Hello,

We are a small firm that builds special vehicles to order for fire brigades and refineries. Our customers need a tracked firefighting robot that takes a water and foam jet into fires where crews can't go. We expect to sell about 40 a year, one at a time.

It must throw 80 L/s at 1.0 MPa, fed by 80 mm hoses with couplings to GB 12514.3. The jet should aim 25° to each side, and from 10° down to 65° up, without the robot tipping or being pushed back. It has to stand 30 minutes in 1,000 °C and then drive out under its own power.

It travels at 1.3 m/s or more, climbs a 25° slope and a 150 mm kerb, wades 350 mm and pulls 4 kN when dragging charged hoses. A shift is four hours at an average draw of 1.7 kW. Electrical equipment must meet IP65. The operator steers by radio from outside, so he needs to see ahead and along the jet, even in smoke, and to get readings of toxic and flammable gases. Anyone beside the robot must be able to stop it.

Stowed, it must fit a lorry bay 2,000 mm long, 1,200 wide and 1,400 high. The tail lift takes 1,000 kg, with the robot ready to work.

We want parts and labour below 400,000 yuan each, with no large tooling bill before the first order.

Our workshop does machining, painting, welding, sheet metal, printing and assembly. We can buy in castings, forgings, mouldings, rubber parts, springs, gears, circuit boards and heat treatment from the usual suppliers.

Regards

# The design

**1. What the jet and the fire ask for**

- A 48 mm bore passes 80 L/s at 44 m/s, which takes 0.98 MPa. At a full 1.0 MPa the jet pushes back with 2 × 1.0 MPa × 1,810 mm², about 3.6 kN.
- I allow 861 kg dry, ballast included, plus 21 kg of coolant, a weight of 8.65 kN. A 25° slope then takes 3.7 kN, less than the 4 kN hose pull.
- At 1,000 °C an engine has no usable air and a supply cable burns. The robot therefore carries batteries.

**2. A cold room inside a hot frame**

The batteries, track motors and electronics share one room behind 50 mm of microporous board, with ceramic fibre plugs in the hatches. Separate insulated boxes would have more surface and more cable openings.

With 0.035 W/m K over a mean 3 m², the steady leak is 0.035/0.05 × 950 × 3 = 2.0 kW, or 3.6 MJ in 30 minutes. The cold board delays this, so it is an upper figure for the board alone. A 20 L tank of chilled water and glycol would warm by about 46 K if it took it all. The electronics tray, 8 mm aluminium, lies on the tank as a cold plate.

The welded frame of 30 mm wide, 3 mm wall tube stands outside the insulation. Wheel pivots and idler brackets are welded straight to it without piercing the cold room. The price is a frame that gets hot.

Frame and skins are 304, and the track links, sprocket rings and drive shafts 316. A heat-resistant grade would scale less, but the cost aim favours common stock grades.

**3. Getting torque out of the cold room**

The room is 533 mm wide inside. An inline drive loses: its 280 mm motor alone is longer than the 254 mm from the reducer's face to the centreline. Right-angle 33:1 reducers let the motors lie lengthwise.

- Speed: 3,000 rpm / 33 × 18 teeth × 55 mm gives 1.5 m/s.
- Pull: 4 kN is 2 kN a track. On the 158 mm sprocket radius that is 317 N·m, against 403 rated and 500 at the drives' limit.
- Slope: 3.7 kN needs 290 N·m a side.

Each 45 mm shaft runs in two bearings in a flanged cartridge. The inner bearing locates and the outer floats, so the shaft can grow with heat. Graphite packing seals the hot end and an FKM lip the cold end. Under the cartridge's flange, where an O-ring would burn, lies a flat graphite gasket.

**4. Tracks that run without rubber or grease**

Rubber tracks would burn. Each side has 66 steel links, 150 mm wide. That is 5,280 links a year, enough for investment casting: it forms barrels, wheel rails, guide horn and grouser in one piece, and only holes are drilled and tapped afterwards. Machining them from solid loses on cost. The 8 mm pins shear on four planes, about 18 MPa at peak torque with the track's preload.

Four sprung wheels a side run on plain bushes of austenitic cast iron, whose own graphite lubricates them. The strut eyes' bushes and the idler blocks are of the same iron, as bronze would come close to its melting point. Each spring presses its wheel down with about 850 N, so eight carry 6.8 kN, roughly the weight above the running gear without the ballast. The struts bottom on steel guides, which still hold the robot up if a spring goes soft.

Three arms trail. The front one leads, because a trailing arm like the others would put its pivot about 20 mm from the mitred end of the side beam. The idler axle sits 313 mm high, so the track's front run meets a 150 mm kerb on a 42° slope.

**5. Keeping the jet low and on its axes**

One 80 mm hose would run at about 18 m/s through a 76 mm bore. Two halve that, so the rear header has two couplings. The DN100 main runs between the batteries; under the belly it would leave only 60 mm of the 174 mm clearance.

The monitor's pipe loops out and back so that the jet's line crosses both the slew and the pitch axis. The reaction then loads the bearings instead of the motors. Each worm drive gives 3.8 N·m × 62 × 0.45, about 105 N·m, enough for a 29 mm offset of the full reaction. The 4.8° worm lead holds without a brake.

The pitch axis is 829 mm above the ground. A 4 mm channel across the hull takes the riser's load to both sides.

Ballast holds the nose down: a 28 mm plate of 53 kg between the first two floor members, 0.87 m ahead of the rear wheels. It is welded only at the middle of its front and rear edges, as it heats more slowly than the frame. The nose settles about 12 mm under it.

**6. A turret that gets out of the way**

A bare monitor would cook its motors and O-rings, and one that sinks into the hull would take the batteries' room. An insulated turret with a door covers it instead.

With a fixed turret, the ceiling's front edge blocks the jet's axis at 58°, short of the 65° asked. So the door lifts over the roof and the turret slides back 260 mm on two profile rails. A loose curtain of silica cloth closes the 7 mm gap under the turret and hardly drags on the slide.

- Slide: about 110 kg with the door on a 25° slope needs 455 N before friction; the self-locking screw gives 550 N.
- Door: about 23 kg, rising 0.70 m per radian of crank at mid-travel, needs 160 N·m before the arms. The actuator gives 3,000 N × 0.080 m = 240 N·m at its weaker, open end.

Opening takes about 16 s. A mist head on the monitor sprays once water is on.

**7. Seeing, sensing and stopping**

A camera and two lamps look through silica windows, and a radar through a ceramic one for smoke. A visible and thermal camera follows the barrel. The gas analyser sits in the cold room and draws through a filter at the rear.

Two 51.2 V, 70 Ah packs hold 7.2 kWh. The rear stop button opens the contactor's coil circuit, which cuts both track drives and sets their brakes. Seven cables rise through one sealed 44 mm hole. The four that go on to the monitor's moving parts bend at the slew axis, where turning moves them least.

**8. Making 40 a year**

- Skins, covers and liners: laser-cut, most of them bent, in 1.5 to 3 mm sheet. Press tools would break the limit on tooling.
- Frame: sawn tube, drilled in jigs, TIG welded and painted as a whole.
- Hubs, axles, cartridges and swivels: turned. The swivel seats are cut in one chucking to stay concentric.
- Sprocket rings: laser-cut with stock on the teeth, then milled.
- Sprocket covers and hose caps: spun, which needs only a mandrel.
- Worm wheels: hobbed bronze.
- Running-gear bushes and idler blocks: turned and milled from bought castings of austenitic iron.
- Large outer panels: edges broken 0.3 mm by hand before painting.
- Bought: motors, reducers, actuators, batteries, rails, bearings, couplings and insulation.

**9. Assembly and service**

1. Weld frame, ballast and hull skin, lay the insulation, lower the liner.
2. Weld in the water main, bridge, header and port tubes.
3. Fit the idler slides and front sensors, then tank, batteries, shaft cartridges, geared motors and electronics.
4. Mount arms, wheels and sprockets; close each track with its one removable pin and set the tension.
5. Close the top insulation and deck, then mount monitor, turret, door and covers.

The front hatch opens with the door raised. The rear one slides out once the tail deck is off, and gives access to motors and pump. A motor's shaft needs 55 mm to leave its reducer and the packs leave 20, so the two come out together, with turret, monitor and deck off. The batteries need the turret lifted off and the motors out, a poor point for service.

**10. Check against the brief**

- Bay: met, about 1,770 × 1,070 × 1,234 mm stowed.
- Mass: to be weighed. The estimate is 882 kg with coolant; 19 of larger packs, scaled from the present ones, make it 901 of the 1,000 allowed.
- Hoses: met, two 80 mm couplings to GB 12514.3.
- Flow: to be tested. The nozzle gap is about 1,910 mm², near a 48 mm bore after losses. It needs 1.0 MPa at the nozzle; with only that at the couplings, pipe losses put the flow below 80 L/s. The baffle's gap must then be widened.
- Foam: not shown. The model has no foam tank or inductor, so the solution must come premixed through the hoses. The buyer must say if that suits, and the nozzle's foam has to be tried.
- Aim: met. The drives reach ±30° and −15° to 75°, but at 30° and 75° together the jet clips the raised door. At the 25° and 65° asked, its axis clears the door's edge by about 110 mm.
- Tipping: to be tested on level ground, as the margin is only a fifth. At 10° down the jet tips with 3.4 kN·m against 4.1, with the hoses slack; without the ballast it would be 3.6. If the nose still lifts, it needs more weight, with stiffer front springs to keep it up.
- Being pushed back: to be tested. It needs a grip of 0.44, doubtful for steel grousers on smooth wet concrete; without the ballast it would be 0.47. If they slip, the grousers need hard-metal studs and the same test again.
- Heat: to be tested. Weak spots are the hot 304 frame and skins, which need a heat-resistant grade if they sag or scale through, and the spring-steel coils. These will lose their temper, so the drive out must work on bottomed struts, and new coils follow. The leak through hatch plugs, ports and shafts has to be added to the 2.0 kW. The ballast fills the space between its floor members: 300 K hotter than the cooling frame, it would be 2 mm too long and press them apart, so both edges need 2 mm of room beside the welds. With the door open, the monitor's motors and seals are exposed, so it must stay shut in that heat.
- Speed: met, 1.5 m/s.
- Slope: to be tested. The climb takes 290 of 403 N·m, which leaves 113 for rolling and steering, and needs a grip of 0.47.
- Kerb: to be tested. The loose front shackles hang to 120 mm, or 108 with the nose settled, and may drag; they then need clips to hold them up.
- Wading: to be tested. The lowest hull opening that isn't welded shut is at 363 mm, so small waves reach the shaft cartridges' seals. If these leak, the seal caps need a second packing ring.
- Pull: met by the drives if both tracks share it evenly; the grip of 0.46 is to be tested, and may need the studs too. It takes 317 of the 403 N·m that the 13 N·m motors give, which leaves 86 a side for rolling, an eighth of the weight. Motors of 10 N·m would give 310 and miss it as continuous duty. The rear tow ring stands on the last floor member to take the tracks' 6.3 kN at 500 N·m a side; on the tail brace it would take only 3 kN. It sits 300 mm right of centre, so 4 kN on it alone asks about 530 N·m of the right track: it needs a twin on the left and a bridle.
- Peak torque: the drives are limited to 500 N·m. The reducer key then presses the 316 keyseat with 25 kN / (33 × 4.1 mm), about 185 MPa; at the drives' full 620 N·m it would be 230, above its usual yield.
- Shift: missed once the packs age, as even new ones last 7.2 / 1.7 = 4.2 h only when drained fully. They must grow to 90 Ah, which lasts 4.3 h even at 80%. Scaled from the present ones, such packs are 553 mm long, and the tank and motors leave 500, so a new layout of cells or tank has to be worked out.
- IP65: to be tested, first on the motors and actuators of monitor and turret, which have no stated rating and must be ordered with one.
- Radio steering, remote view and gas readings: fitted; radio range and view in smoke to be tested.
- Stop: missed at the front and sides, as the only button is at the rear. The nose and both sides need steel push rods to stop switches inside the cold room, in the same coil circuit. The rear button must be rebuilt likewise, as its plastic would burn and could strand the robot in the fire. How the rods pass the insulation, sealed and free to grow with heat, has to be worked out.
- Cost: not costed; parts, labour and tooling must be priced against the 400,000 yuan before release. Stock steel grades, bent sheet and spun covers serve it. The track link's wax die is the main special tool.

**11. It may still tip, slide or run on**

The model that follows has neither the 90 Ah packs, the new stops nor the second tow ring, and its ballast still lacks the room beside the welds. Its release waits for all four and for the pricing, and packs and stops must fit the tail lift's spare 118 kg. A wider baffle gap, studs, more weight in the nose, shackle clips, second packing rings and a heat-resistant grade wait for their tests.

design.py (build123d, millimetres) builds the pieces and their assembly, and ends with product, the parts list, where each made piece names the folder of its shop programs. Its other words: bodies: what moves as one, the first standing still; joins: how the copies of a body hold; joints: a tree, each at 0 in the pose drawn; stops: copies that meet at the end of a range; loops: pins that close a linkage; couples: gears, screws, belts and cables; springs: their two ends; cables: drawn only; order: each copy with the way it comes from, and how far; show: about six seconds of the product at work; yearly: how many are made in a year; spec: the ratings, loads, sizes and flows of such a product; drives: what moves each axis; tools: tool points with their payload. Part 1 of 5:

FILE: design.py
"""Heat-proof tracked firefighting robot. x runs across, the nose points to -y, z is up."""
import math

from build123d import *


X, Y, Z = Vector(1, 0, 0), Vector(0, 1, 0), Vector(0, 0, 1)
SIDES = (1, -1)  # the robot's left, then its right
CUT = Mode.SUBTRACT
THREAD_PITCH = {3: 0.5, 4: 0.7, 5: 0.8, 6: 1, 8: 1.25, 10: 1.5, 12: 1.75, 16: 2}
CLEAR = {3: 3.4, 4: 4.5, 5: 5.5, 6: 6.6, 8: 9, 10: 11, 12: 13.5, 16: 18}

# Frame and hull; outlines are (y, z)
FRAME_X, TUBE, TUBE_WALL = 350, 30, 3
SKIN_X, RAIL_X = FRAME_X - TUBE, FRAME_X - TUBE / 2
FRONT_Y, REAR_Y, BELLY_Z, TOP_Z = -767, 760, 174, 623
CHIN, HEEL = 145, 100  # the 45 degree corners under nose and tail
BEAM_H, MID_RAIL_H, MID_RAIL_Z = 50, 40, 390
NOSE_BEND_Y, NOSE_SLOPE = -680, 14
FLOOR_MEMBER_YS = (-590, -180, 220, 630)
TRUSS_YS, TRUSS_RUN, TRUSS_FOOT = (-365, -45, 275), 118, 40
SHEET, THIN, LAGGING = 2, 1.5, 50  # skins, liners and insulation
LINER_X, LINER_TOP = SKIN_X - SHEET - LAGGING, TOP_Z - LAGGING
FLOOR_Z = BELLY_Z + TUBE + SHEET + LAGGING + THIN
WALL_Y = FRONT_Y + TUBE + SHEET + LAGGING + THIN
FRONT_PLATE_T, FRONT_SCREW_Z, FRONT_SCREW_XS = 3, 339, (-224, -112, 0, 112, 224)
PORT_Z, LAMP_X, CAMERA_PCD, LAMP_PCD, PORT_PCD = 445, 206, 56, 44, 54
PORT_XS = (0, LAMP_X, -LAMP_X)
RADAR_Z, RADAR_W, RADAR_H, RADAR_SCREWS = 516, 100, 40, [(62 * s, 0) for s in SIDES]
EYE_X, EYE_Y, EYE_Z = 470, -707, 646
SHACKLE_X, SHACKLE_Y, SHACKLE_Z = 292, -672, 184
TOW_RING = (-300, 690, 186)

# Track
TRACK_X, TRACK_W, LINK_PITCH, LINKS = 445, 150, 55, 66
BARREL_D, TRACK_PIN_D, GROUSER, HORN_H = 16, 8, 14, 28
PAD_W, PAD_L, PAD_T, PAD_SCREW_X, LINK_WEB_Z = 82, 34, 4, 25, -5
GROUND_Y = -486  # the first pin on the ground
CLOSING_PIN = 50  # the one pin that comes out, to take the track off

# Wheels and suspension
WHEEL_D, HUB_L, DISC_W, WHEEL_HOLES, WHEEL_HOLE_D, WHEEL_PCD = 168, 84, 35, 8, 25, 114
WHEEL_Z = GROUSER + BARREL_D / 2 + WHEEL_D / 2
WHEEL_YS = [-466 + 317 * k for k in range(4)]
HUB_X = TRACK_X - HUB_L / 2
AXLE_D, BUSH_D, BUSH_FLANGE, END_PLAY = 25, 31, 3, 0.3
JOURNAL_L = HUB_L + 2 * (BUSH_FLANGE + END_PLAY)
PIVOT_Z, PIVOT_TUBE_X, PIVOT_TUBE_D, ARM_X, ARM_T, CHEEK_X = 203, 359, 40, 378, 12, 431
# wheel behind its pivot, strut lever, the lever's angle, the way the strut leans, strut stroke
ARMS = {"front": (-105, 50, 131, 1, 23), "middle": (140, 94, -2, 1, 36), "rear": (140, 94, 20, -1, 36)}
STATIONS = ("front", "middle", "middle", "rear")
STRUT_X, STRUT_L, STRUT_EYE_W, STRUT_STROKE = 420, 192, 20, 36
STRUT_SEAT, STRUT_PILOT, STRUT_CAP, HEAD_EYE_D, ROD_EYE_D = 31, 6, 28, 24, 20
STRUT_ROD_L = 132  # 28 stays in the head when the spring is slack
STRUT_SPRING_L = STRUT_L - STRUT_SEAT - STRUT_CAP
# wire, outside, active coils, free length, fitted length
STRUT_SPRING, FRONT_SPRING, IDLER_SPRING = (7, 47, 9, 164, STRUT_SPRING_L), (8, 47, 9, 157, STRUT_SPRING_L), (8, 44, 13, 183, 168)
IDLER_Y, IDLER_Z, IDLER_TRAVEL = -699, 313, 20  # full recoil frees 33 of track, and jumping a tooth takes 47
IDLER_BLOCK_X, IDLER_BLOCK_T, IDLER_BLOCK_YS, IDLER_ROD_Z, IDLER_ROD_D = 357, 33, (-18, 62), 34, 20
IDLER_LINE_X, IDLER_LUGS, LUG_T = IDLER_BLOCK_X + IDLER_BLOCK_T / 2, (-46, 268), 12
ROLLER_Y, ROLLER_D = -60, 90

# Track drive
SPROCKET_Y, SPROCKET_Z, SPROCKET_TEETH, SPROCKET_TIP_D, RING_T, RING_PCD = 600, 418, 18, 340, 10, 232
SPROCKET_R = LINK_PITCH / 2 / math.sin(math.pi / SPROCKET_TEETH)
DRUM_L, DRUM_FLANGE_T, COVER_D = 106, 8, 250
DRUM_X = TRACK_X - DRUM_L / 2
COVER_MANDREL = [(0, 0), (94, 0), (107, 15), (COVER_D / 2, 15)]
DRIVE_PLATE_W, DRIVE_PLATE_T, SEAT_LEAD_IN = 212, 10, 1
CARTRIDGE_X, CARTRIDGE_L, CARTRIDGE_D, CARTRIDGE_PCD, CAP_PCD = 266, 110, 110, 134, 92
SHAFT_X, SHAFT_END_D, SHAFT_D, KEY_W, KEY_H, KEY_LS, KEY_XS = 204, 40, 45, 12, 8, (45, 90), (229, 445)
BEARING_D, BEARING_W, BEARING_XS, BEARING_FLOAT = 75, 16, (266, 356), 0.2
REDUCER_X, REDUCER_L, REDUCER_NECK, REDUCER_PCD, MOTOR_PCD, MOTOR_L = 254, 130, 110, 176, 145, 280
MOTOR_SOCKETS, SOCKET_HEIGHT, SOCKET_MOUTH = ((30, -12), (18, 16)), 88, 80  # diameter and side of the power and signal sockets

# Body
BODY_X, TAIL_Y, DECK_Z = 533, 816, TOP_Z + SHEET
NOSE_TIP_Y, NOSE_CORNER_Y, NOSE_BAND, NOSE_RAKE = -873, -750, (22, 39), 8
NOSE_EDGE = [(BODY_X, 443), (372, 423), (356, 399), (268, 386), (225, 485), (132, 490)]  # (x, z)
NOSE_NOTCH_X, NOSE_NOTCH_R, AMBER = 100, 15, [(461, 514), (458, 471), (320, 453), (349, 490)]
SKIRT_EDGE = [(TAIL_Y, 598), (62, 465), (-72, 365), (-656, 301)]
BAND_Z, LEDGE_X, LEDGE_Z, WELL_X = 634, 498, 701, 426
SKIRT_BEND_R = 4  # inside, air-bent over a 22 die
EDGE_BREAK = 0.3  # on open cut edges; on the large panels it is ground by hand before painting
SHOULDER_X, SHOULDER_Z, SHOULDER_Y, SHOULDER_RAKE, SHOULDER_END = 474, 881, -643, 29.5, (249, 172)
THREAD_BUSH_D, THREAD_BUSH_HOLE = 10, 10.2  # welded flush into tube and sheet
POST_X, POST_D, POST_YS, TALL_POST_YS = 452, 16, (-540, -150, 380, 560, 780), (-420, 90)
DECK_SCREWS = [(s * RAIL_X, y) for s in SIDES for y in (260, 460, 660)] + [(x, REAR_Y - TUBE / 2) for x in FRONT_SCREW_XS]
# width, length and middle of the openings over the electronics, and over batteries and drives
FRONT_HATCH, REAR_HATCH = (340, 310, -475), (536, 432, 304)
HATCH_LEDGE, HATCH_SCREW_AT, HATCH_RIM, HATCH_FRAME_T, PLUG_SEAT_Z = 8, 15, 22, 10, LINER_TOP + 20
ROPE, ROPE_FREE = 12, 16  # the deck's seal, fitted and free
BOX_X, BOX_YS, BOX_Z, BOX_REAR_Z, TAIL_Z = 320, (502, 648, 802), 788, 766, LEDGE_Z + 2 * SHEET
BOX_SCREWS = [(s * (BOX_X + 16), y) for s in SIDES for y in (BOX_YS[0] + 30, BOX_YS[2] - 30)]
SERVICE_Y, PANEL_Z, PANEL_XS, PANEL_PCD, LID_X, LID_W, LID_H = 575, 748, (-105, -35, 35, 105), 46, 170, 130, 18
HINGE_D, LID_SWING, HASP_X, ANTENNA_X, BUTTON_X, GAS_INLET_X, BUTTON_Z = 14, 135, 200, 285, 285, 245, 736
LOOM_HOLE, LOOM_HOLE_D, SERVICE_SLOT = (-150, -60), 44, (250, 44)

# Turret and door
TURRET_X, TURRET_TOP_X, TURRET_Z, CREASE_Z, ROOF_Z = 420.5, 403.5, 634, 1045, 1232.5
TURRET_BACK = [(-106, ROOF_Z), (159, CREASE_Z), (233, 880), (233, TURRET_Z)]
ROOM_X, ROOM_BACK = 369, [(-122, 1182), (115, 1015), (182, 868), (182, TURRET_Z)]
SEAM_Y, SEAM_LEAN, DOOR_GAP = -690, 25.5, 5
DOOR_FACE = [(-746.5, 614), (-746.5, 655), (-561, CREASE_Z), (-463.5, ROOF_Z)]
TURRET_TRAVEL, SLIDE_RAIL_Y, SLIDE_RAIL_L, SLIDE_BLOCK_YS, CARRIAGE_Z = 260, -600, 755, (-560, -145), 655
SLIDE_RAIL_HOLES = [95 + 60 * k for k in (0, 2, 4, 5, 7, 9, 10)]
BLOCK_HOLES = [(16 * a, 18 * b) for a in SIDES for b in SIDES]  # size 20 profile rail
LEAD_X, LEAD_Y, LEAD_L, LEAD_NUT_Y, LEAD_PITCH = -252, -535, 340, -490, 4
CRANK = [(76, 972), (-93, 685), (-426, 681)]  # pivot, knee, door pin
GUIDE = [(-236, 953), (-446, 717), (-591, 778)]
DOOR_SWING, CRANK_X, DOOR_BRACKET_X, GUIDE_X, LINK_T, CARRIAGE_T, SHAFT_BEARING_PCD = 46, 296, 308, 318, 8, 5, 56
DOOR_SHAFT_D = 32
RAM_X, RAM_FOOT, RAM_LEVER, RAM_LEVER_ANGLE, TURRET_BEAM = -220, (118, 690), 120, 203, (165, 682)

# Water
MAIN_D, PIPE_D, PIPE_WALL, MAIN_BEND, BEND = 114.3, 88.9, 3, 102, 76  # DN100 and DN80, short-radius elbows
MAIN_HOLE, PIPE_HOLE = MAIN_D + 0.3, PIPE_D + 0.3
MAIN_Z, RISER_Y, BRIDGE_W = 375, -60, 220
HEADER_Y, HEADER, HEADER_L, INLET_X = 735, (60, 140, 8), 360, 110
PORT_BOX_X, PORT_BOX_Y, PORT_BOX_H = 210, 808, 180
HOSE_CAP_MANDREL = [(0, 0), (64, 0), (70, 34)]
FLANGE_D, FLANGE_PCD, RISER_FLANGE_T, BASE_FLANGE_T = 220, 180, 20, 16  # EN 1092-1 DN100 PN16
SLEW_Z = TOP_Z + RISER_FLANGE_T + 2 + BASE_FLANGE_T
SWIVEL_L, HOUSING_L, SWIVEL_PCD, SWIVEL_PLATE_T, RACE = 92, 50, 143, 6, (90, 130, 16)
PITCH_Y, PITCH_Z = RISER_Y - 2 * BEND, SLEW_Z + SWIVEL_L + BEND
MODULE, WHEEL_TEETH, WORM_D, WORM_L, WORM_SPAN, GEAR_W, GEAR_Z, BACKLASH = 2, 62, 24, 36, 52, 16, 74, 0.3
LEAD_ANGLE = math.degrees(math.asin(MODULE / WORM_D))
GEAR_D = MODULE * WHEEL_TEETH / math.cos(math.radians(LEAD_ANGLE))
WORM_LEAD, WORM_CENTRES = math.pi * GEAR_D / WHEEL_TEETH, 74.3
WORM_RUN_OUT = 6  # the thread ends blunt, on a 45 degree cone at each end
BLOCK_T, BLOCK_AXIS, BLOCK_H, BLOCK_SCREW_X, GEARMOTOR_PCD = 16, 18, 39, 20, 36
BARREL_L, NOZZLE_L, NOZZLE_BORE, SLEEVE_AT, SLEEVE_L, SLEEVE_TRAVEL = 130, 130, 64, 54, 90, 30
BRACKET_AT, RAM_HEIGHT, IMAGER_X, SPRINKLER_AT = 34, 72, 85, 68

# Cool room
BAR_H, BAR_XS, BATTERY_BAR_YS, TANK_BAR_YS = 12, (-230, -100, 100, 230), (-253, 203), (-560, -305)
BATTERY, BATTERY_X = (190, 430, 260), 165
TANK, TANK_FLOOR_T, TANK_PORTS = (496, 216, 196), 3, [(-48, 170), (-16, 170), (16, 30), (48, 30)]
TANK_Y, TANK_Z = sum(TANK_BAR_YS) / 2, FLOOR_Z + BAR_H + TANK_FLOOR_T
TRAY, TRAY_Y, TRAY_STUDS = (510, 290, 8), -465, [(115 * s, y) for s in SIDES for y in (-45, 115)]
TRAY_Z = TANK_Z + TANK[2] + SHEET + TRAY[2]
SHELF_X, SHELF_YS, SHELF_Z, SHELF_T = 66, (225, 565), 443, 5
EAR, EAR_T = 8, 3
# size, the way its ears point, places on the tray or the shelf
TRAY_UNITS = {"Servo drive": ((160, 100, 55), 90, [(195, 45), (-195, 45)]), "Converter": ((90, 60, 40), 0, [(-185, -108)]),
              "Radio": ((100, 60, 35), 0, [(185, -108)]), "Contactor": ((56, 50, 55), 0, [(-60, -108)]), "Fuse": ((60, 30, 30), 0, [(55, -108)])}
SHELF_UNITS = {"Fan coil": ((80, 110, 105), 90, [(0, 285)]), "Coolant pump": ((64, 60, 70), 90, [(0, 400)]),
               "Expansion vessel": ((84, 84, 120), 90, [(0, 505)]), "Gas analyser": ((90, 60, 70), 0, [(0, 190)])}
BOARD, BOARD_Y, BOARD_HOLES, STANDOFF_H = (160, 100, 1.6), 45, [(75 * a, 45 * b) for a in SIDES for b in SIDES] + [(0, 45), (0, -45)], 10
BOARD_PLUGS = {"turret": (-56, 33), "door": (-28, 33), "slew": (0, 33), "pitch": (28, 33), "nozzle": (56, 33),
               "supply": (-66, -32), "stop": (-36, -34), "contactor": (-20, -34), "valve": (-4, -34), "pump": (12, -34), "fan": (28, -34),
               "right lamp": (44, -34), "left lamp": (60, -34), "right drive": (-71, 8), "left drive": (71, 8), "radio": (71, -6), "probe": (72, -20)}
LANE_Z, LANE_PITCH, POWER_Z = LINER_TOP - 8, 8, FLOOR_Z + BAR_H + BATTERY[2] + 9


# ---------------------------------------------------------------- plane geometry

def tan(degrees):
    return math.tan(math.radians(degrees))


def polar(radius, degrees, centre=(0, 0)):
    return centre[0] + radius * math.cos(math.radians(degrees)), centre[1] + radius * math.sin(math.radians(degrees))


def heading(a, b):
    return math.degrees(math.atan2(b[1] - a[1], b[0] - a[0]))


def corner_angle(a, b, opposite):
    return math.degrees(math.acos((a * a + b * b - opposite * opposite) / (2 * a * b)))


def circle_of(count, pcd, start=0):
    return [polar(pcd / 2, start + 360 * k / count) for k in range(count)]


def about(origin, points):
    return [(u - origin[0], v - origin[1]) for u, v in points]


def both_halves(points):
    return [*points, *((-u, v) for u, v in reversed(points))]


def inset(outline, widths):
    """An anticlockwise outline with each side moved inward by its width."""
    widths = widths if isinstance(widths, list) else [widths] * len(outline)
    corners = []
    for k, point in enumerate(outline):
        (a, b), (c, d) = polar(1, heading(outline[k - 1], point) + 90), polar(1, heading(point, outline[(k + 1) % len(outline)]) + 90)
        corners.append((point[0] + (widths[k - 1] * d - widths[k] * b) / (a * d - b * c), point[1] + (widths[k] * a - widths[k - 1] * c) / (a * d - b * c)))
    return corners


def under_deck(y):
    return TOP_Z - max(NOSE_BEND_Y - y, 0) * tan(NOSE_SLOPE)


def seam(z, ahead=0):
    """y of the turret's sloping mouth at the height z, or of a plane so far ahead of it."""
    return SEAM_Y + (z - TURRET_Z) * tan(SEAM_LEAN) - ahead / math.cos(math.radians(SEAM_LEAN))


def shoulder_front(z):
    return SHOULDER_Y + (z - BAND_Z) * tan(SHOULDER_RAKE)


def nose_brow(x):
    y = NOSE_TIP_Y + (NOSE_CORNER_Y - NOSE_TIP_Y) * x / BODY_X
    return Vector(x, y, under_deck(y))


def nose_point(x, z=None):
    """A point on the nose's crease, or on the raked face below it."""
    crease = nose_brow(x) - Vector(0, *NOSE_BAND)
    return crease if z is None else Vector(x, crease.Y + (crease.Z - z) * tan(NOSE_RAKE), z)


def hull_outline(depth, top=None):
    """The hull's section so far inside the frame, from the top of the front wall to the top of the rear wall."""
    low = inset(FRAME_OUTLINE, TUBE + depth)[1:5]
    return [(low[0][0], top or under_deck(low[0][0])), *low, (low[3][0], top or TOP_Z)]


def tangent(point, centre, radius, hand):
    return heading(point, centre) - hand * math.degrees(math.asin(min(radius / math.dist(point, centre), 1)))


def lay_links(start, wheel, end_wheel, top, hand, toothed):
    """Pins from the end of the ground run, round a road wheel, up to and round the idler or sprocket. Wheels are (centre, radius at the pins)."""
    pins = [start]
    turn = lambda a, b: hand * ((b - a + 180) % 360 - 180)
    while turn(tangent(pins[-1], *wheel, hand), tangent(pins[-1], *end_wheel, hand)) > 0:
        pins.append(polar(LINK_PITCH, tangent(pins[-1], *wheel, hand), pins[-1]))
    centre, radius = end_wheel
    while pins[-1][1] < centre[1] or turn(tangent(pins[-1], centre, radius, hand), heading(pins[-1], top)) > toothed * 180 / SPROCKET_TEETH:
        away = math.dist(pins[-1], centre)
        seated = toothed and away < math.hypot(radius, LINK_PITCH)
        way = heading(pins[-1], centre) - hand * corner_angle(away, LINK_PITCH, radius) if seated else tangent(pins[-1], centre, radius, hand)
        pins.append(polar(LINK_PITCH, way, pins[-1]))
    return pins


def track_pins(run=0, idler_y=IDLER_Y, lift=0):
    """All pins of a track that has run so far, with the front road wheel moved forward by lift; the height of the return roller under its top run;
    and the number of the first pin that sits in the sprocket."""
    rolling = WHEEL_D / 2 + BARREL_D / 2
    first, last = (edge((y - GROUND_Y - run) / LINK_PITCH) for edge, y in ((math.floor, WHEEL_YS[0] - lift), (math.ceil, WHEEL_YS[3] + 2)))
    ground = [(GROUND_Y + run + LINK_PITCH * k, GROUSER) for k in range(first, last + 1)]
    idler, sprocket = (idler_y, IDLER_Z), (SPROCKET_Y, SPROCKET_Z)
    rear = lay_links(ground[-1], ((WHEEL_YS[3] + 2, WHEEL_Z), rolling), (sprocket, SPROCKET_R), (idler_y, IDLER_Z + rolling), 1, True)
    front = lay_links(ground[0], ((WHEEL_YS[0] - lift, WHEEL_Z), rolling), (idler, rolling), (SPROCKET_Y, SPROCKET_Z + SPROCKET_R), -1, False)
    free = LINKS - len(ground) - len(rear) - len(front) + 3
    behind, ahead = free // 2, free - free // 2
    way = heading(rear[-1], front[-1]) - corner_angle(min(math.dist(rear[-1], front[-1]), free * LINK_PITCH), behind * LINK_PITCH, ahead * LINK_PITCH)
    top = [polar(LINK_PITCH * k, way, rear[-1]) for k in range(1, behind + 1)]
    crest, down = top[-1], heading(top[-1], front[-1])
    top += [polar(LINK_PITCH * k, down, crest) for k in range(1, ahead)]
    roller = min(crest[1] + (ROLLER_Y - crest[0]) * tan(a) - (ROLLER_D + BARREL_D) / 2 * math.hypot(1, tan(a)) for a in (way, down))
    pins = ground[:-1] + rear + top + front[:0:-1]
    pins = pins[-first:] + pins[:-first]
    return pins, math.floor(roller * 10) / 10, next(k for k, pin in enumerate(pins) if math.isclose(math.dist(pin, sprocket), SPROCKET_R))


def station(k):
    """Pivot, wheel, strut eye and strut top of a side's swing arm k, and the angle at which its strut bottoms."""
    trail, lever, angle, lean, stroke = ARMS[STATIONS[k]]
    pivot = (WHEEL_YS[k] - trail, PIVOT_Z)
    eye = polar(lever, angle, pivot)
    top = (eye[0] + lean * math.sqrt(STRUT_L ** 2 - (MID_RAIL_Z - eye[1]) ** 2), MID_RAIL_Z)
    swing = corner_angle(lever, math.dist(pivot, top), STRUT_L) - corner_angle(lever, math.dist(pivot, top), STRUT_L - stroke)
    return pivot, (WHEEL_YS[k], WHEEL_Z), eye, top, math.copysign(swing, trail)


FRAME_OUTLINE = [(FRONT_Y, under_deck(FRONT_Y)), (FRONT_Y, BELLY_Z + CHIN), (FRONT_Y + CHIN, BELLY_Z), (REAR_Y - HEEL, BELLY_Z),
                 (REAR_Y, BELLY_Z + HEEL), (REAR_Y, TOP_Z), (NOSE_BEND_Y, TOP_Z)]
FRAME_RING = ("Front post", "Nose brace", "Side beam", "Tail brace", "Rear post", "Top rail", "Nose rail")
FRAME_INSIDE = inset(FRAME_OUTLINE, [BEAM_H if name == "Side beam" else TUBE for name in FRAME_RING])
BEAM_TOP, MID_LOW, MID_TOP, RAIL_LOW = BELLY_Z + BEAM_H, MID_RAIL_Z - MID_RAIL_H / 2, MID_RAIL_Z + MID_RAIL_H / 2, TOP_Z - TUBE
MID_END = SPROCKET_Y - DRIVE_PLATE_W / 2
# Each tube of a side frame as its four corners: along one side, and back along the other
MEMBERS = {name: (FRAME_OUTLINE[k], FRAME_OUTLINE[(k + 1) % 7], FRAME_INSIDE[(k + 1) % 7], FRAME_INSIDE[k]) for k, name in enumerate(FRAME_RING)} | {
    "Middle rail": ((FRONT_Y + TUBE, MID_LOW), (MID_END, MID_LOW), (MID_END, MID_TOP), (FRONT_Y + TUBE, MID_TOP)),
    "Roller post": ((ROLLER_Y + 20, MID_TOP), (ROLLER_Y + 20, RAIL_LOW), (ROLLER_Y - 20, RAIL_LOW), (ROLLER_Y - 20, MID_TOP)),
    "Upper diagonal": ((400, MID_TOP), (260, RAIL_LOW), (260 - TUBE * math.hypot(1, 140 / (RAIL_LOW - MID_TOP)), RAIL_LOW),
                       (400 - TUBE * math.hypot(1, 140 / (RAIL_LOW - MID_TOP)), MID_TOP)),
    "Diagonal": ((TRUSS_FOOT, BEAM_TOP), (TRUSS_FOOT + TRUSS_RUN, MID_LOW), (TRUSS_FOOT + TRUSS_RUN - TUBE * math.hypot(1, TRUSS_RUN / (MID_LOW - BEAM_TOP)), MID_LOW),
                 (TRUSS_FOOT - TUBE * math.hypot(1, TRUSS_RUN / (MID_LOW - BEAM_TOP)), BEAM_TOP))}
TRACK_PINS, ROLLER_Z, SEATED = track_pins()
SPROCKET_PHASE = heading((SPROCKET_Y, SPROCKET_Z), TRACK_PINS[SEATED])
PIVOTS, WHEELS, STRUT_EYES, STRUT_TOPS, ARM_SWINGS = zip(*(station(k) for k in range(4)))
RAM_EYE = polar(RAM_LEVER, RAM_LEVER_ANGLE, CRANK[0])
RAM_L = math.dist(RAM_FOOT, RAM_EYE)
RAM_STROKE = round(math.dist(RAM_FOOT, polar(RAM_LEVER, RAM_LEVER_ANGLE - DOOR_SWING, CRANK[0])) - RAM_L)


# ---------------------------------------------------------------- features, each made in the open BuildPart

def block(xs, ys, zs, mode=Mode.ADD):
    with Locations((sum(xs) / 2, sum(ys) / 2, sum(zs) / 2)):
        Box(abs(xs[1] - xs[0]), abs(ys[1] - ys[0]), abs(zs[1] - zs[0]), mode=mode)


def span(size, middle=0):
    return middle - size / 2, middle + size / 2


def rounds(d, points, reach, plane=Plane.XY, mode=Mode.ADD):
    """Cylinders at points of the plane, between two distances from it."""
    with Locations(*(plane.location * Pos(u, v, sum(reach) / 2) for u, v in points)):
        Cylinder(d / 2, abs(reach[1] - reach[0]), mode=mode)


def holes(d, points, reach=(-1000, 1000), plane=Plane.XY):
    rounds(d, points, reach, plane, CUT)


def tapped(d, points, mouth, depth, plane=Plane.XY):
    """Blind threads from the level mouth; a negative depth goes down. The core hole is three pitches deeper."""
    holes(d, points, (mouth, mouth + depth), plane)
    holes(d - THREAD_PITCH[d], points, (mouth, mouth + depth + math.copysign(3 * THREAD_PITCH[d], depth)), plane)


def drilled(d, points, mouth, depth, plane=Plane.XY):
    """Blind holes with the drill's point, from the level mouth; a negative depth goes down."""
    holes(d, points, (mouth, mouth + depth), plane)
    with Locations(*(plane.location * Pos(u, v, mouth + depth) * Rot(180 * (depth < 0), 0, 0) for u, v in points)):
        Cone(d / 2, 0, 0.3 * d, align=(Align.CENTER, Align.CENTER, Align.MIN), mode=CUT)


def prism(outline, reach, plane=Plane.XY, radius=0, mode=Mode.ADD):
    """An outline, its corners rounded by radius, extruded between two distances from the plane."""
    with BuildSketch(plane.offset(reach[0])) as sketch:
        Polygon(*outline, align=None)
        if radius:
            fillet(sketch.vertices(), radius)
    extrude(sketch.sketch, amount=reach[1] - reach[0], dir=plane.z_dir, mode=mode)


def oblong(us, vs):
    return [(us[0], vs[0]), (us[1], vs[0]), (us[1], vs[1]), (us[0], vs[1])]


def web(eyes, reach, plane=Plane.XY):
    """A plate drawn taut round eyes (centre, radius), which are listed anticlockwise."""
    ways = [heading(a, b) - math.degrees(math.acos((r - q) / math.dist(a, b))) for (a, r), (b, q) in zip(eyes, [*eyes[1:], eyes[0]])]
    with BuildSketch(plane.offset(reach[0])) as sketch:
        with BuildLine():
            for k, (centre, radius) in enumerate(eyes):
                after, its_radius = eyes[(k + 1) % len(eyes)]
                CenterArc(centre, radius, ways[k - 1], (ways[k] - ways[k - 1]) % 360)
                Line(polar(radius, ways[k], centre), polar(its_radius, ways[k], after))
        make_face()
    extrude(sketch.sketch, amount=reach[1] - reach[0], dir=plane.z_dir)


def turned(*profile, mode=Mode.ADD):
    """A section of (diameter, z) or (diameter, z, chamfer), revolved about z."""
    corners = [(d / 2, z) for d, z, *_ in profile]
    outline = []
    for k, corner in enumerate(corners):
        neighbours = (corners[k - 1], corners[(k + 1) % len(corners)])
        outline += [polar(profile[k][2], heading(corner, other), corner) for other in neighbours] if len(profile[k]) == 3 else [corner]
    with BuildSketch(Plane.XZ) as sketch:
        Polygon(*outline, align=None)
    revolve(sketch.sketch, Axis.Z, mode=mode)


def ring(outside, bore, reach):
    turned((bore, reach[0]), (outside, reach[0]), (outside, reach[1]), (bore, reach[1]))


def spun_line(mandrel):
    """The inside of a spun cover in the plane (r, z), with its corners rounded."""
    with BuildLine() as line:
        FilletPolyline(*mandrel, radius=4)
    return line.wire()


def spun(mandrel):
    edges = spun_line(mandrel).order_edges()
    outside = lambda edge, t: edge @ t + (edge % t).cross(Z) * THIN
    with BuildSketch(Plane.XZ) as sketch:
        with BuildLine():
            add(edges)
            for edge in edges:
                if edge.geom_type == GeomType.LINE:
                    Line(outside(edge, 0), outside(edge, 1))
                else:
                    ThreePointArc(outside(edge, 0), outside(edge, 0.5), outside(edge, 1))
            Line(edges[0] @ 0, outside(edges[0], 0))
            Line(edges[-1] @ 1, outside(edges[-1], 1))
        make_face()
    revolve(sketch.sketch, Axis.Z)


def box_tube(width, height, reach, wall=TUBE_WALL):
    prism(oblong(span(width), span(height)), reach, radius=wall + 1)
    prism(oblong(span(width - 2 * wall), span(height - 2 * wall)), reach, radius=1, mode=CUT)


def member_plane(name):
    """A frame tube's own axes in the side frame: z along it, from the middle of its first cut."""
    a, b, _, d = MEMBERS[name]
    return Plane((0, (a[0] + d[0]) / 2, (a[1] + d[1]) / 2), x_dir=X, z_dir=(0, *polar(1, heading(a, b))))


def in_member(name, points):
    return [tuple(member_plane(name).to_local_coords(Vector(0, *point)))[1:] for point in points]


def member(name):
    corners = in_member(name, MEMBERS[name])
    box_tube(TUBE, round(2 * abs(corners[0][0])), (-50, corners[1][1] + 100))
    for (a, b), way in (((corners[0], corners[3]), -200), ((corners[1], corners[2]), 200)):
        a, b = polar(5, heading(b, a), a), polar(5, heading(a, b), b)
        prism([a, b, (b[0], b[1] + way), (a[0], a[1] + way)], span(2 * TUBE), Plane.YZ, mode=CUT)


def normal_of(points):
    return sum((a.cross(b) for a, b in zip(points, [*points[1:], points[0]])), Vector()).normalized()


def set_back(points, origin, way, distance):
    """A facet without the strip along a bend, and its corners on the new edge."""
    kept, edge = [], []
    for a, b in zip(points, [*points[1:], points[0]]):
        da, db = (a - origin).dot(way) - distance, (b - origin).dot(way) - distance
        if da > 0:
            kept.append(a)
        if da * db < 0:
            edge.append(a + (b - a) * (da / (da - db)))
            kept.append(edge[-1])
    return kept, edge


def folded(facets, thickness, side, inside=None, breaks=(0, 0), seams=(), rounded=()):
    """One sheet bent through flat facets, with the radius inside, or one thickness. Each further facet starts with the two corners
    that it shares with an earlier one; the metal lies on that side of the first.
    breaks: the chamfers of the cut edges, on the facets and opposite them; seams: weld roots, which stay square; rounded: corners of the outline, each with its radius."""
    whole = [[Vector(point) for point in facet] for facet in facets]
    flats = list(whole)
    normals = [normal_of(whole[0]) * math.copysign(1, normal_of(whole[0]).dot(side))]
    solids = []
    for k, facet in enumerate(whole[1:], 1):
        origin, line = facet[0], (facet[1] - facet[0]).normalized()
        parent = next(j for j in range(k) if sum((p - origin).cross(line).length < 0.01 for p in whole[j]) > 1)
        back, on = (max((p - origin - line * (p - origin).dot(line) for p in whole[j]), key=abs).normalized() for j in (parent, k))
        angle, hollow = 180 - back.get_angle(on), (on - back * on.dot(back)).normalized()
        radius = (inside or thickness) + thickness * (hollow.dot(normals[parent]) > 0)
        flats[parent], first = set_back(flats[parent], origin, back, radius * tan(angle / 2))
        flats[k], second = set_back(flats[k], origin, on, radius * tan(angle / 2))
        ends = [sorted((p - origin).dot(line) for p in edge) for edge in (first, second)]
        start = origin + back * radius * tan(angle / 2)
        a, b = start + line * max(ends[0][0], ends[1][0]), start + line * min(ends[0][-1], ends[1][-1])
        axis = Axis(start + hollow * radius, hollow.cross(back))
        section = Face(Wire.make_polygon([a, b, b + normals[parent] * thickness, a + normals[parent] * thickness]))
        solids.append(Solid.revolve(section, angle, axis))
        normals.append(normals[parent].rotate(Axis((0, 0, 0), axis.direction), angle))
    plates = []
    for flat, normal in zip(flats, normals):
        plate = Solid.extrude(Face(Wire.make_polygon(flat)), normal * thickness)
        for corner, radius in rounded:
            if corner in flat:
                plate = plate.fillet(radius, [min(plate.edges(), key=lambda edge: abs(edge.center() - corner))])
        for end, size in zip((0, -1), breaks):
            if size:
                rim = plate.faces().sort_by(Axis((0, 0, 0), normal))[end].edges()
                cut = [edge for edge in rim if all(kept.distance_to(edge @ 0.5) > size for kept in [*solids, *seams])]
                plate = plate.chamfer(size, None, cut) if cut else plate
        plates.append(plate)
    add(solids + plates)


def wrapped(section, halves, thickness, side, breaks=(0, 0)):
    """A sheet bent along a section (y, z), symmetric in x; halves is its half width, or one for each corner."""
    halves = halves if isinstance(halves, list) else [halves] * len(section)
    rows = [((-half, *point), (half, *point)) for half, point in zip(halves, section)]
    folded([[*a, b[1], b[0]] for a, b in zip(rows, rows[1:])], thickness, side, breaks=breaks)


def break_square_edges(part, edge, seams=()):
    """Chamfers the long cut edges that a sheet still has square, round its outline and the openings made so far, except at weld roots."""
    if edge:
        faces = part.faces()
        normals = lambda line: [face.normal_at(line @ 0.5) for face in faces if line in face.edges()]
        square = [line for line in part.edges() if line.length > 10 and abs(Vector.dot(*normals(line))) < 0.1]
        chamfer([line for line in square if all(root.distance_to(line @ 0.5) > edge for root in seams)], edge)


def elbow(diameter, radius):
    """A butt-weld elbow that starts up z and turns toward +x."""
    with BuildSketch() as sketch:
        Circle(diameter / 2)
        Circle(diameter / 2 - PIPE_WALL, mode=CUT)
    revolve(sketch.sketch, Axis((radius, 0, 0), Y), 90)


def other_hand(piece):
    with BuildPart() as part:
        add(piece.mirror(Plane.YZ))
    return part.part


CENTRE = [(0, 0)]
ZX = Plane((0, 0, 0), x_dir=X, z_dir=-Y)  # points are (x, z), distances run toward the nose


# ---------------------------------------------------------------- the parts list and its places

STEEL, HOT_STEEL, BRONZE, ALUMINIUM = "stainless steel 304", "stainless steel 316", "phosphor bronze", "aluminium 6061-T6"
CAST_IRON = "austenitic cast iron"
RED, BLACK, BRIGHT, GREY = "#e01a1c paint", "#262626 paint", "stainless steel", "dark grey paint"
PIECES, PLACES, HERE = {}, {}, [Location()]


def name_of(function):
    return function.__name__.removeprefix("make_").replace("_", " ").capitalize()


def listed(entry, places):
    def enter(function):
        folder = {} if "bought" in entry else {"folder": function.__name__.removeprefix("make_")}
        PIECES[name_of(function)], PLACES[name_of(function)] = folder | entry, places
        return function
    return enter


def made(places, finish=BRIGHT, material=STEEL, **more):
    return listed({"material": material, "finish": finish, **more}, places)


def bought(what, places, **more):
    return listed({"bought": what, **more}, places)


def lagging(places, grams, what="microporous insulation board 50 mm, 1100 C, cut to size"):
    return bought(what, places, material="ceramic fibre", finish="#e8e4d8 plastic", grams=grams)


def thread(male, d, start, end, pitch=None):
    return {"male": male, "d": d, "pitch": pitch or THREAD_PITCH[d], "from": list(start), "to": list(end)}


def copies(function):
    piece = function()
    return [place * piece for place in PLACES[name_of(function)]]


def facing(origin, z_dir, x_dir=X):
    return Plane(origin, x_dir=x_dir, z_dir=z_dir).location


def outward(x, points, way=1):
    """Places on both sides at points (y, z), with the piece's z pointing away from the hull."""
    return [facing((s * x, *point), X * s * way, Y) for s in SIDES for point in points]


def paired(x, thickness, points=CENTRE):
    """Places of a plate that stands at x on both sides."""
    return [Pos(at, *point) for at in (x, -x - thickness) for point in points]


def on(places, points=CENTRE, z=0, flip=False):
    return [place * Pos(u, v, z) * Rot(180 * flip, 0, 0) for place in places for u, v in points]


# ---------------------------------------------------------------- standard parts

# Every fixing screw is set with a ceramic high-temperature thread lock

def screw(kind, d, length):
    key = {3: 2.5, 4: 3, 5: 4, 6: 5, 8: 6, 10: 8, 12: 10, 16: 14}[d] if kind == "cap" else {3: 2, 4: 2.5, 5: 3, 6: 4, 8: 5, 10: 6}[d]
    head = {3: 5.5, 4: 7, 5: 8.5, 6: 10, 8: 13, 10: 16, 12: 18, 16: 24}[d]
    crown = {"cap": [(d, 0), (head, 0), (head, d, d / 10), (0, d)],
             "button": [(d, 0), (1.75 * d, 0), (1.75 * d, 0.1 * d), (1.4 * d, 0.38 * d), (0.85 * d, 0.55 * d), (0, 0.55 * d)],
             "sunk": [(d, -0.62 * d), (2.24 * d, 0), (0, 0)]}[kind]
    with BuildPart() as part:
        turned((0, -length), (d, -length, 0.5), *crown)
        prism(circle_of(6, key / math.cos(math.pi / 6)), (crown[-1][1] - 0.4 * d, crown[-1][1]), mode=CUT)
    return part.part


def nut(d, flats, height):
    with BuildPart() as part:
        prism(circle_of(6, flats / math.cos(math.pi / 6)), (0, height))
        holes(d, CENTRE)
    return part.part


def plain_ring(outside, bore, length):
    with BuildPart() as part:
        ring(outside, bore, (0, length))
    return part.part


def circlip(outside, bore, thickness):
    with BuildPart() as part:
        ring(outside, bore, (0, thickness))
        block((0, outside), span(4), (0, thickness), CUT)
    return part.part


def e_clip(outside, groove, mouth, thickness):
    with BuildPart() as part:
        ring(outside, groove, (0, thickness))
        block((0, outside), span(mouth), (0, thickness), CUT)
    return part.part


def o_ring(bore, cord):
    with BuildPart() as part:
        Torus((bore + cord) / 2, cord / 2)
    return part.part


def coil(wire, outside, turns, free, fitted):
    return plain_ring(outside, outside - 2 * wire, fitted)


def wing_nut():
    with BuildPart() as part:
        turned((0, 0), (16, 0), (12.5, 10), (0, 10))
        prism(both_halves([(7, 3), (19.5, 16), (15, 20), (5, 10)]), span(3), ZX)
        holes(8, CENTRE)
    return part.part


def weld_stud(places, d, length):
    return bought(f"weld stud ISO 13918 M{d}x{length}, A2", places, material=STEEL, finish=BRIGHT, threads=[thread(True, d, (0, 0, 0), (0, 0, length))])


# ---------------------------------------------------------------- frame

def in_frame(name, moves=HERE):
    return [Pos(s * RAIL_X, 0, 0) * move * member_plane(name).location for s in SIDES for move in moves]


def frame_tube(name, pins=()):
    with BuildPart() as part:
        member(name)
        if pins:
            holes(AXLE_D, in_member(name, pins), plane=Plane.YZ)
    return part.part


@made(in_frame("Side beam"), BLACK)
def make_side_beam():
    return frame_tube("Side beam", PIVOTS)


@made(in_frame("Nose brace"), BLACK)
def make_nose_brace():
    return frame_tube("Nose brace")


@made(in_frame("Front post"), BLACK)
def make_front_post():
    with BuildPart() as part:
        member("Front post")
        holes(THREAD_BUSH_HOLE, [(0, in_member("Front post", [(FRONT_Y, FRONT_SCREW_Z)])[0][1])], (-TUBE, 0), ZX)
    return part.part


@made(in_frame("Nose rail"), BLACK)
def make_nose_rail():
    return frame_tube("Nose rail")


RAIL_SCREWS = [(s * RAIL_X, SLIDE_RAIL_Y + y) for s in SIDES for y in SLIDE_RAIL_HOLES]


@made(in_frame("Top rail"), BLACK)
def make_top_rail():
    along = lambda ys: [(0, z) for _, z in in_member("Top rail", [(y, TOP_Z) for y in ys])]
    with BuildPart() as part:
        member("Top rail")
        holes(THREAD_BUSH_HOLE, along(y for x, y in RAIL_SCREWS + DECK_SCREWS if x == RAIL_X), (-TUBE, 0), ZX)
    return part.part


@made(in_frame("Rear post"), BLACK)
def make_rear_post():
    return frame_tube("Rear post")


@made(in_frame("Tail brace"), BLACK)
def make_tail_brace():
    return frame_tube("Tail brace")


@made(in_frame("Middle rail"), BLACK)
def make_middle_rail():
    return frame_tube("Middle rail", STRUT_TOPS)


@made(in_frame("Diagonal", [Pos(0, y, 0) * Rot(0, 0, turn) for y in TRUSS_YS for turn in (0, 180)]), BLACK)
def make_diagonal():
    return frame_tube("Diagonal")


@made(in_frame("Upper diagonal"), BLACK)
def make_upper_diagonal():
    return frame_tube("Upper diagonal")


@made(in_frame("Roller post"), BLACK)
def make_roller_post():
    return frame_tube("Roller post", [(ROLLER_Y, ROLLER_Z)])


CROSS_MEMBERS = [*((y, BELLY_Z + TUBE / 2) for y in FLOOR_MEMBER_YS), (FRONT_Y + TUBE / 2, 585)]


@made([facing((0, *point), X, Y) for point in CROSS_MEMBERS], BLACK)
def make_cross_member():
    with BuildPart() as part:
        box_tube(TUBE, TUBE, span(2 * SKIN_X))
    return part.part


@made([facing((0, FRONT_Y + TUBE / 2, FRONT_SCREW_Z), X, Y), facing((0, REAR_Y - TUBE / 2, TOP_Z - TUBE / 2), X, -Z)], BLACK)
def make_end_member():
    with BuildPart() as part:
        box_tube(TUBE, TUBE, span(2 * SKIN_X))
        holes(THREAD_BUSH_HOLE, [(0, x) for x in FRONT_SCREW_XS], (-TUBE, 0), Plane.YZ)
    return part.part


FRONT_SCREWS = [(x, FRONT_SCREW_Z) for x in (*FRONT_SCREW_XS, RAIL_X, -RAIL_X)]


def thread_bush(d, places):
    return bought(f"weld-in threaded bush M{d}, 10 x 10, A2", places, material=STEEL, finish=BRIGHT, threads=[thread(False, d, (0, 0, 0), (0, 0, 10))])


@thread_bush(6, [facing((x, FRONT_Y, z), Y) for x, z in FRONT_SCREWS] + on(HERE, DECK_SCREWS, TOP_Z, True) + on(HERE, BOX_SCREWS, TAIL_Z, True))
def make_cover_thread_bush():
    return plain_ring(THREAD_BUSH_D, 6, 10)


@thread_bush(5, on(HERE, RAIL_SCREWS, TOP_Z, True))
def make_rail_thread_bush():
    return plain_ring(THREAD_BUSH_D, 5, 10)


SPROCKET = [(SPROCKET_Y, SPROCKET_Z)]


@made(paired(FRAME_X - DRIVE_PLATE_T, DRIVE_PLATE_T, SPROCKET), BLACK)
def make_drive_plate():
    foot, head, half = BEAM_TOP - SPROCKET_Z, RAIL_LOW - SPROCKET_Z, DRIVE_PLATE_W / 2
    with BuildPart() as part:
        prism([(-half, foot), (50, foot), (half, -60), (half, 60), (50, head), (-half, head)], (0, DRIVE_PLATE_T), Plane.YZ)
        holes(CARTRIDGE_D, CENTRE, plane=Plane.YZ)
        chamfer(part.edges().filter_by(GeomType.CIRCLE), SEAT_LEAD_IN)
        holes(8, circle_of(6, CARTRIDGE_PCD), plane=Plane.YZ)
    return part.part


@made(outward(SKIN_X, SPROCKET), BLACK)
def make_shaft_tunnel():
    return plain_ring(120, 114, TUBE - DRIVE_PLATE_T)


@made(outward(FRAME_X, [(EYE_Y, RAIL_LOW + 4)]), BLACK)
def make_outrigger():
    with BuildPart() as part:
        box_tube(TUBE, TUBE, (0, EYE_X - FRAME_X))
    return part.part


@made(paired(EYE_X, LUG_T, [(EYE_Y, EYE_Z)]), RED)
def make_lifting_eye():
    with BuildPart() as part:
        web([((0, 0), 20), ((0, -52), 23)], (0, LUG_T), Plane.YZ)
        holes(16, CENTRE, plane=Plane.YZ)
    return part.part


@made(HERE, BLACK)
def make_ballast():
    """Welded only at the middle of its front and rear edges, as it heats and cools more slowly than the frame."""
    with BuildPart() as part:
        block(span(2 * SKIN_X - 10), (FLOOR_MEMBER_YS[0] + TUBE / 2, FLOOR_MEMBER_YS[1] - TUBE / 2), (BELLY_Z, BELLY_Z + 28))
    return part.part


@made([Pos(*TOW_RING)], BLACK)
def make_tow_ring():
    """Good for the tracks' full 6.3 kN, straight back."""
    root = FLOOR_MEMBER_YS[-1] + TUBE / 2 - TOW_RING[1]
    with BuildPart() as part:
        rounds(60, CENTRE, span(LUG_T), Plane.YZ)
        prism(oblong((root, 0), (-8, 14)), span(LUG_T), Plane.YZ)
        holes(30, CENTRE, plane=Plane.YZ)
    return part.part


# ---------------------------------------------------------------- insulated hull

PORTS = [(x, PORT_Z) for x in PORT_XS]


def radar_opening(play, reach=(0, 1000)):
    prism(oblong(span(RADAR_W + play), span(RADAR_H + play, RADAR_Z)), reach, ZX, 3, CUT)


def wall_holes(play=0):
    radar_opening(0.3 + play)
    holes(44.3 + play, PORTS, (0, 1000), ZX)
    holes(MAIN_HOLE + play, [(0, MAIN_Z)], (-1000, 0), ZX)


def side_wall(outline, thickness, radius=0):
    with BuildPart() as part:
        prism(outline, (0, thickness), Plane.YZ, radius)
        holes(CARTRIDGE_D + 2, SPROCKET, plane=Plane.YZ)
    return part.part


@made(HERE, BLACK)
def make_hull_bottom():
    with BuildPart() as part:
        wrapped(hull_outline(0), SKIN_X - SHEET, SHEET, Y)
        wall_holes()
    return part.part


@made(paired(SKIN_X - SHEET, SHEET), BLACK)
def make_hull_side():
    return side_wall([*hull_outline(0), (NOSE_BEND_Y, TOP_Z)], SHEET, 2 * SHEET)


LINER_ROOM = 2  # the liner drops in with this room at each end


@lagging(HERE, 12500)
def make_floor_insulation():
    bed, walls = hull_outline(SHEET + LAGGING, LINER_TOP)[::-1], hull_outline(SHEET + LAGGING - LINER_ROOM, LINER_TOP)[::-1]
    with BuildPart() as part:
        prism([*hull_outline(SHEET, LINER_TOP), *walls[:2], *bed[2:4], *walls[4:]], span(2 * LINER_X), Plane.YZ, 2.5)
        wall_holes(2.7)
    return part.part


@lagging(paired(LINER_X, LAGGING), 6100)
def make_side_insulation():
    return side_wall(hull_outline(SHEET, LINER_TOP), LAGGING, 2.5)


@made(HERE)
def make_liner_bottom():
    with BuildPart() as part:
        wrapped(hull_outline(SHEET + LAGGING, LINER_TOP), LINER_X - THIN, THIN, Y)
        wall_holes()
    return part.part


@made(paired(LINER_X - THIN, THIN))
def make_liner_side():
    return side_wall(hull_outline(SHEET + LAGGING, LINER_TOP), THIN, 2 * THIN)


FRONT_BAY, REAR_BAY = (FRONT_Y + TUBE + SHEET, NOSE_BEND_Y, RISER_Y - BRIDGE_W / 2), (RISER_Y + BRIDGE_W / 2, REAR_Y - TUBE - SHEET)
BAY_W, DECK_ROPE = 2 * (SKIN_X - SHEET), "graphited glass fibre seal rope 12 x 16, joined to a loop"


def soft_seal(what, places, grams):
    """Drawn at its free size, into what it presses on."""
    return bought(what, places, material="graphite felt", finish=BLACK, grams=grams)


def deck_rim(bay, depth):
    """The loop under the deck along the walls of a bay, ahead of the bridge or behind it."""
    top = [(y, under_deck(y)) for y in bay]
    with BuildPart() as part:
        prism([*((y, z - depth) for y, z in top), *top[::-1]], span(BAY_W), Plane.YZ)
        block(span(BAY_W - 2 * ROPE), (bay[0] + ROPE, bay[-1] - ROPE), (0, 1000), CUT)
    return part.part


def hatch_shape(hatch, grown, reach, mode=Mode.ADD):
    width, length, y = hatch
    prism(oblong(span(width + 2 * grown), span(length + 2 * grown, y)), reach, radius=6, mode=mode)


def hatch_screws(hatch):
    corners = oblong(span(hatch[0] + 2 * HATCH_SCREW_AT), span(hatch[1] + 2 * HATCH_SCREW_AT, hatch[2]))
    sides = [(a, b, round(math.dist(a, b) / 120)) for a, b in zip(corners, [*corners[1:], corners[0]])]
    return [polar(math.dist(a, b) * k / count, heading(a, b), a) for a, b, count in sides for k in range(count)]


def top_insulation(bay, hatch):
    rebate = deck_rim(bay, ROPE)
    with BuildPart() as part:
        prism([(bay[0], LINER_TOP), (bay[-1], LINER_TOP), *((y, under_deck(y)) for y in bay[::-1])], span(BAY_W), Plane.YZ)
        add(rebate, mode=CUT)
        hatch_shape(hatch, -HATCH_LEDGE, (LINER_TOP, TOP_Z), CUT)
        hatch_shape(hatch, 0, (PLUG_SEAT_Z, TOP_Z), CUT)
        hatch_shape(hatch, HATCH_RIM + 1, (TOP_Z - HATCH_FRAME_T - 0.5, TOP_Z), CUT)
        service_slot()
    return part.part


@lagging(HERE, 2800)
def make_front_top_insulation():
    return top_insulation(FRONT_BAY, FRONT_HATCH)


@lagging([Pos(0, RISER_Y, LINER_TOP)], 1300)
def make_bridge_insulation():
    with BuildPart() as part:
        prism(oblong(span(BRIDGE_W - 8), (0, LAGGING - 4)), span(2 * (SKIN_X - SHEET)), Plane.YZ, 5)
        holes(MAIN_D + 3, CENTRE)
        holes(LOOM_HOLE_D, [(LOOM_HOLE[0], 0)])
    return part.part


@lagging(HERE, 2100)
def make_rear_top_insulation():
    return top_insulation(REAR_BAY, REAR_HATCH)


@soft_seal(DECK_ROPE, HERE, 260)
def make_front_deck_seal():
    return deck_rim(FRONT_BAY, ROPE_FREE)


@soft_seal(DECK_ROPE, HERE, 290)
def make_rear_deck_seal():
    return deck_rim(REAR_BAY, ROPE_FREE)


def service_slot():
    prism(oblong(span(SERVICE_SLOT[0]), span(SERVICE_SLOT[1], SERVICE_Y)), (0, 1000), radius=15, mode=CUT)


LUG_CREST = 35  # above the shackle's pin, where its lug enters the front plate


@made(HERE, BLACK)
def make_front_plate(edge=EDGE_BREAK):
    crease = BELLY_Z + CHIN - 0.5
    with BuildPart() as part:
        wrapped([(FRONT_Y, 599), (FRONT_Y, crease), (FRONT_Y + CHIN - 3, crease - CHIN + 3)], FRAME_X, FRONT_PLATE_T, -Y, (edge, edge))
        holes(CLEAR[6], [(x, FRONT_SCREW_Z) for x in (*FRONT_SCREW_XS, RAIL_X, -RAIL_X)], plane=ZX)
        holes(20, PORTS, plane=ZX)
        radar_opening(0.3)
        holes(3, BEZEL_SCREWS, plane=ZX)
        for s in SIDES:
            slot = Plane((s * SHACKLE_X, SHACKLE_Y, SHACKLE_Z + LUG_CREST), x_dir=X, z_dir=-Y - Z)
            prism(oblong(span(LUG_T + 2), (-100, 2)), span(20), slot, mode=CUT)
    return part.part


BEZEL_SCREWS = [polar(pcd / 2, 90 + 120 * k, port) for port, pcd in zip(PORTS, (CAMERA_PCD, LAMP_PCD, LAMP_PCD)) for k in range(3)]
FRONT_FACE = [facing((0, FRONT_Y - FRONT_PLATE_T, 0), -Y)]
PORT_FLANGES = [facing((x, WALL_Y + 6, PORT_Z), -Y) for x in PORT_XS]
PORT_TUBE_L = WALL_Y + 6 - FRONT_Y - 4


@bought("ISO7380 M6x10", on(FRONT_FACE, FRONT_SCREWS), material=STEEL, finish="blackened steel")
def make_front_plate_screw():
    return screw("button", 6, 10)


@made(PORT_FLANGES)
def make_port_tube():
    with BuildPart() as part:
        turned((36, 0, 0.5), (64, 0, 0.5), (64, 6), (44, 6), (44, PORT_TUBE_L, 1), (22, PORT_TUBE_L), (22, PORT_TUBE_L - 11), (36, PORT_TUBE_L - 11))
        holes(4, circle_of(2, PORT_PCD))
    return part.part


@soft_seal("graphite seal ring 36 x 22 x 5.5", on(PORT_FLANGES, z=PORT_TUBE_L), 3)
def make_port_seal():
    return plain_ring(36, 22, 5.5)


@soft_seal("soft graphite gasket 28 x 20 x 1.4", on(FRONT_FACE, PORTS) + on(FRONT_FACE, PORTS, 3.6), 1)
def make_window_gasket():
    return plain_ring(28, 20, 1.4)


@bought("fused silica window 28 x 3", on(FRONT_FACE, PORTS, 1), material="glass", finish="#202428 plastic", grams=4)
def make_window():
    return plain_ring(28, 0, 3)


@made(on(FRONT_FACE, PORTS[:1]), BLACK)
def make_camera_bezel():
    with BuildPart() as part:
        turned((29, 0), (72, 0), (72, 7, 1), (18, 7, 1), (18, 5), (29, 5))
        holes(CLEAR[3], circle_of(3, CAMERA_PCD, 90))
    return part.part


@made(on(FRONT_FACE, PORTS[1:]), BLACK)
def make_lamp_bezel():
    with BuildPart() as part:
        turned((29, 0), (54, 0), (54, 7, 0.5), (34, 7), (34, 26, 3), (20, 26, 1), (20, 5), (29, 5))
        holes(CLEAR[3], circle_of(3, LAMP_PCD, 90))
    return part.part


@bought("ISO7380 M3x10", on(FRONT_FACE, BEZEL_SCREWS, 7), material=STEEL, finish="blackened steel")
def make_bezel_screw():
    return screw("button", 3, 10)


def port_unit():
    with BuildPart() as part:
        turned((0, -22), (40, -22, 2), (40, -3), (64, -3), (64, 0), (35, 0), (35, 73, 1), (21, 73), (21, 84, 1), (0, 84))
        holes(CLEAR[4], circle_of(2, PORT_PCD))
    return part.part

@bought("furnace camera with lens cooler, 24 V 6 W", PORT_FLANGES[:1], finish=GREY, grams=350)
def make_front_camera():
    return port_unit()


@bought("LED spot lamp 24 V 10 W", PORT_FLANGES[1:], finish=GREY, grams=220)
def make_lamp():
    return port_unit()


RADAR = [facing((0, WALL_Y + 6, RADAR_Z), Y)]


@bought("black silicon nitride radar window 100 x 40, flanged", on(FRONT_FACE, [(0, RADAR_Z)]), material="ceramic", finish=BLACK, grams=85)
def make_radar_window():
    with BuildPart() as part:  # flush in the front plate
        prism(oblong(span(RADAR_W), span(RADAR_H)), (-FRONT_PLATE_T, 0), radius=3)
        prism(oblong(span(RADAR_W + 12), span(RADAR_H + 12)), (-FRONT_PLATE_T - 3, -FRONT_PLATE_T), radius=3)
    return part.part


@made(on(RADAR, z=-6, flip=True))
def make_radar_duct():
    with BuildPart() as part:
        box_tube(RADAR_W, RADAR_H, (0, WALL_Y - FRONT_Y - 7), SHEET)
    return part.part


@soft_seal("graphite seal frame 108 x 48 x 5.5", [facing((0, FRONT_Y + 3, RADAR_Z), Y)], 10)
def make_radar_seal():
    with BuildPart() as part:
        prism(oblong(span(RADAR_W + 8), span(RADAR_H + 8)), (0, 5.5), radius=3)
        prism(oblong(span(RADAR_W - 10), span(RADAR_H - 10)), (0, 5.5), radius=3, mode=CUT)
    return part.part


@made(on(RADAR, z=-6))
def make_radar_flange():
    with BuildPart() as part:
        prism(oblong(span(RADAR_W + 40), span(RADAR_H + 14)), (0, 6), radius=4)
        prism(oblong(span(RADAR_W - 2 * SHEET), span(RADAR_H - 2 * SHEET)), (0, 6), radius=3, mode=CUT)
        holes(4, RADAR_SCREWS)
    return part.part


@bought("millimetre-wave radar 77 GHz, 24 V 4 W, Ethernet", RADAR, finish=BLACK, grams=220)
def make_radar():
    with BuildPart() as part:
        prism(oblong(span(RADAR_W + 36), span(20)), (0, EAR_T), radius=4)
        prism(oblong(span(RADAR_W + 8), span(RADAR_H + 12)), (0, 28), radius=4)
        holes(CLEAR[4], RADAR_SCREWS)
    return part.part


@bought("ISO4762 M4x8", on(PORT_FLANGES, circle_of(2, PORT_PCD), -EAR_T, True) + on(RADAR, RADAR_SCREWS, EAR_T), material=STEEL)
def make_port_screw():
    return screw("cap", 4, 8)


SHACKLES = [facing((s * SHACKLE_X, SHACKLE_Y, SHACKLE_Z), X * s, -Z) for s in SIDES]


@made([Pos(s * SHACKLE_X, SHACKLE_Y, SHACKLE_Z) for s in SIDES])
def make_shackle_lug():
    root = FLOOR_MEMBER_YS[0] - TUBE / 2 - SHACKLE_Y  # through the front plate to the frame
    with BuildPart() as part:
        rounds(26, CENTRE, span(LUG_T), Plane.YZ)
        prism([polar(12.5, -80), (root, -8), (root, 17), (0, LUG_CREST), polar(12.5, 140)], span(LUG_T), Plane.YZ)
        holes(11.5, CENTRE, plane=Plane.YZ)
    return part.part


@bought("bow shackle 10 mm, 1 t, stainless", SHACKLES, material=HOT_STEEL, finish=BRIGHT)
def make_shackle():
    with BuildPart() as part:
        with BuildLine(ZX) as bow:
            arc = CenterArc((34, 0), 25, -140, 280)
            for end, s in ((0, -1), (1, 1)):
                TangentArc(arc @ end, (0, 12 * s), tangent=(arc % end) * s)
        with BuildSketch(Plane(bow.wire() @ 0, z_dir=bow.wire() % 0)):
            Circle(4.5)
        sweep(path=bow.wire())
        for s in SIDES:
            rounds(23, CENTRE, (6.5 * s, 18 * s))
        holes(11, CENTRE)
    return part.part
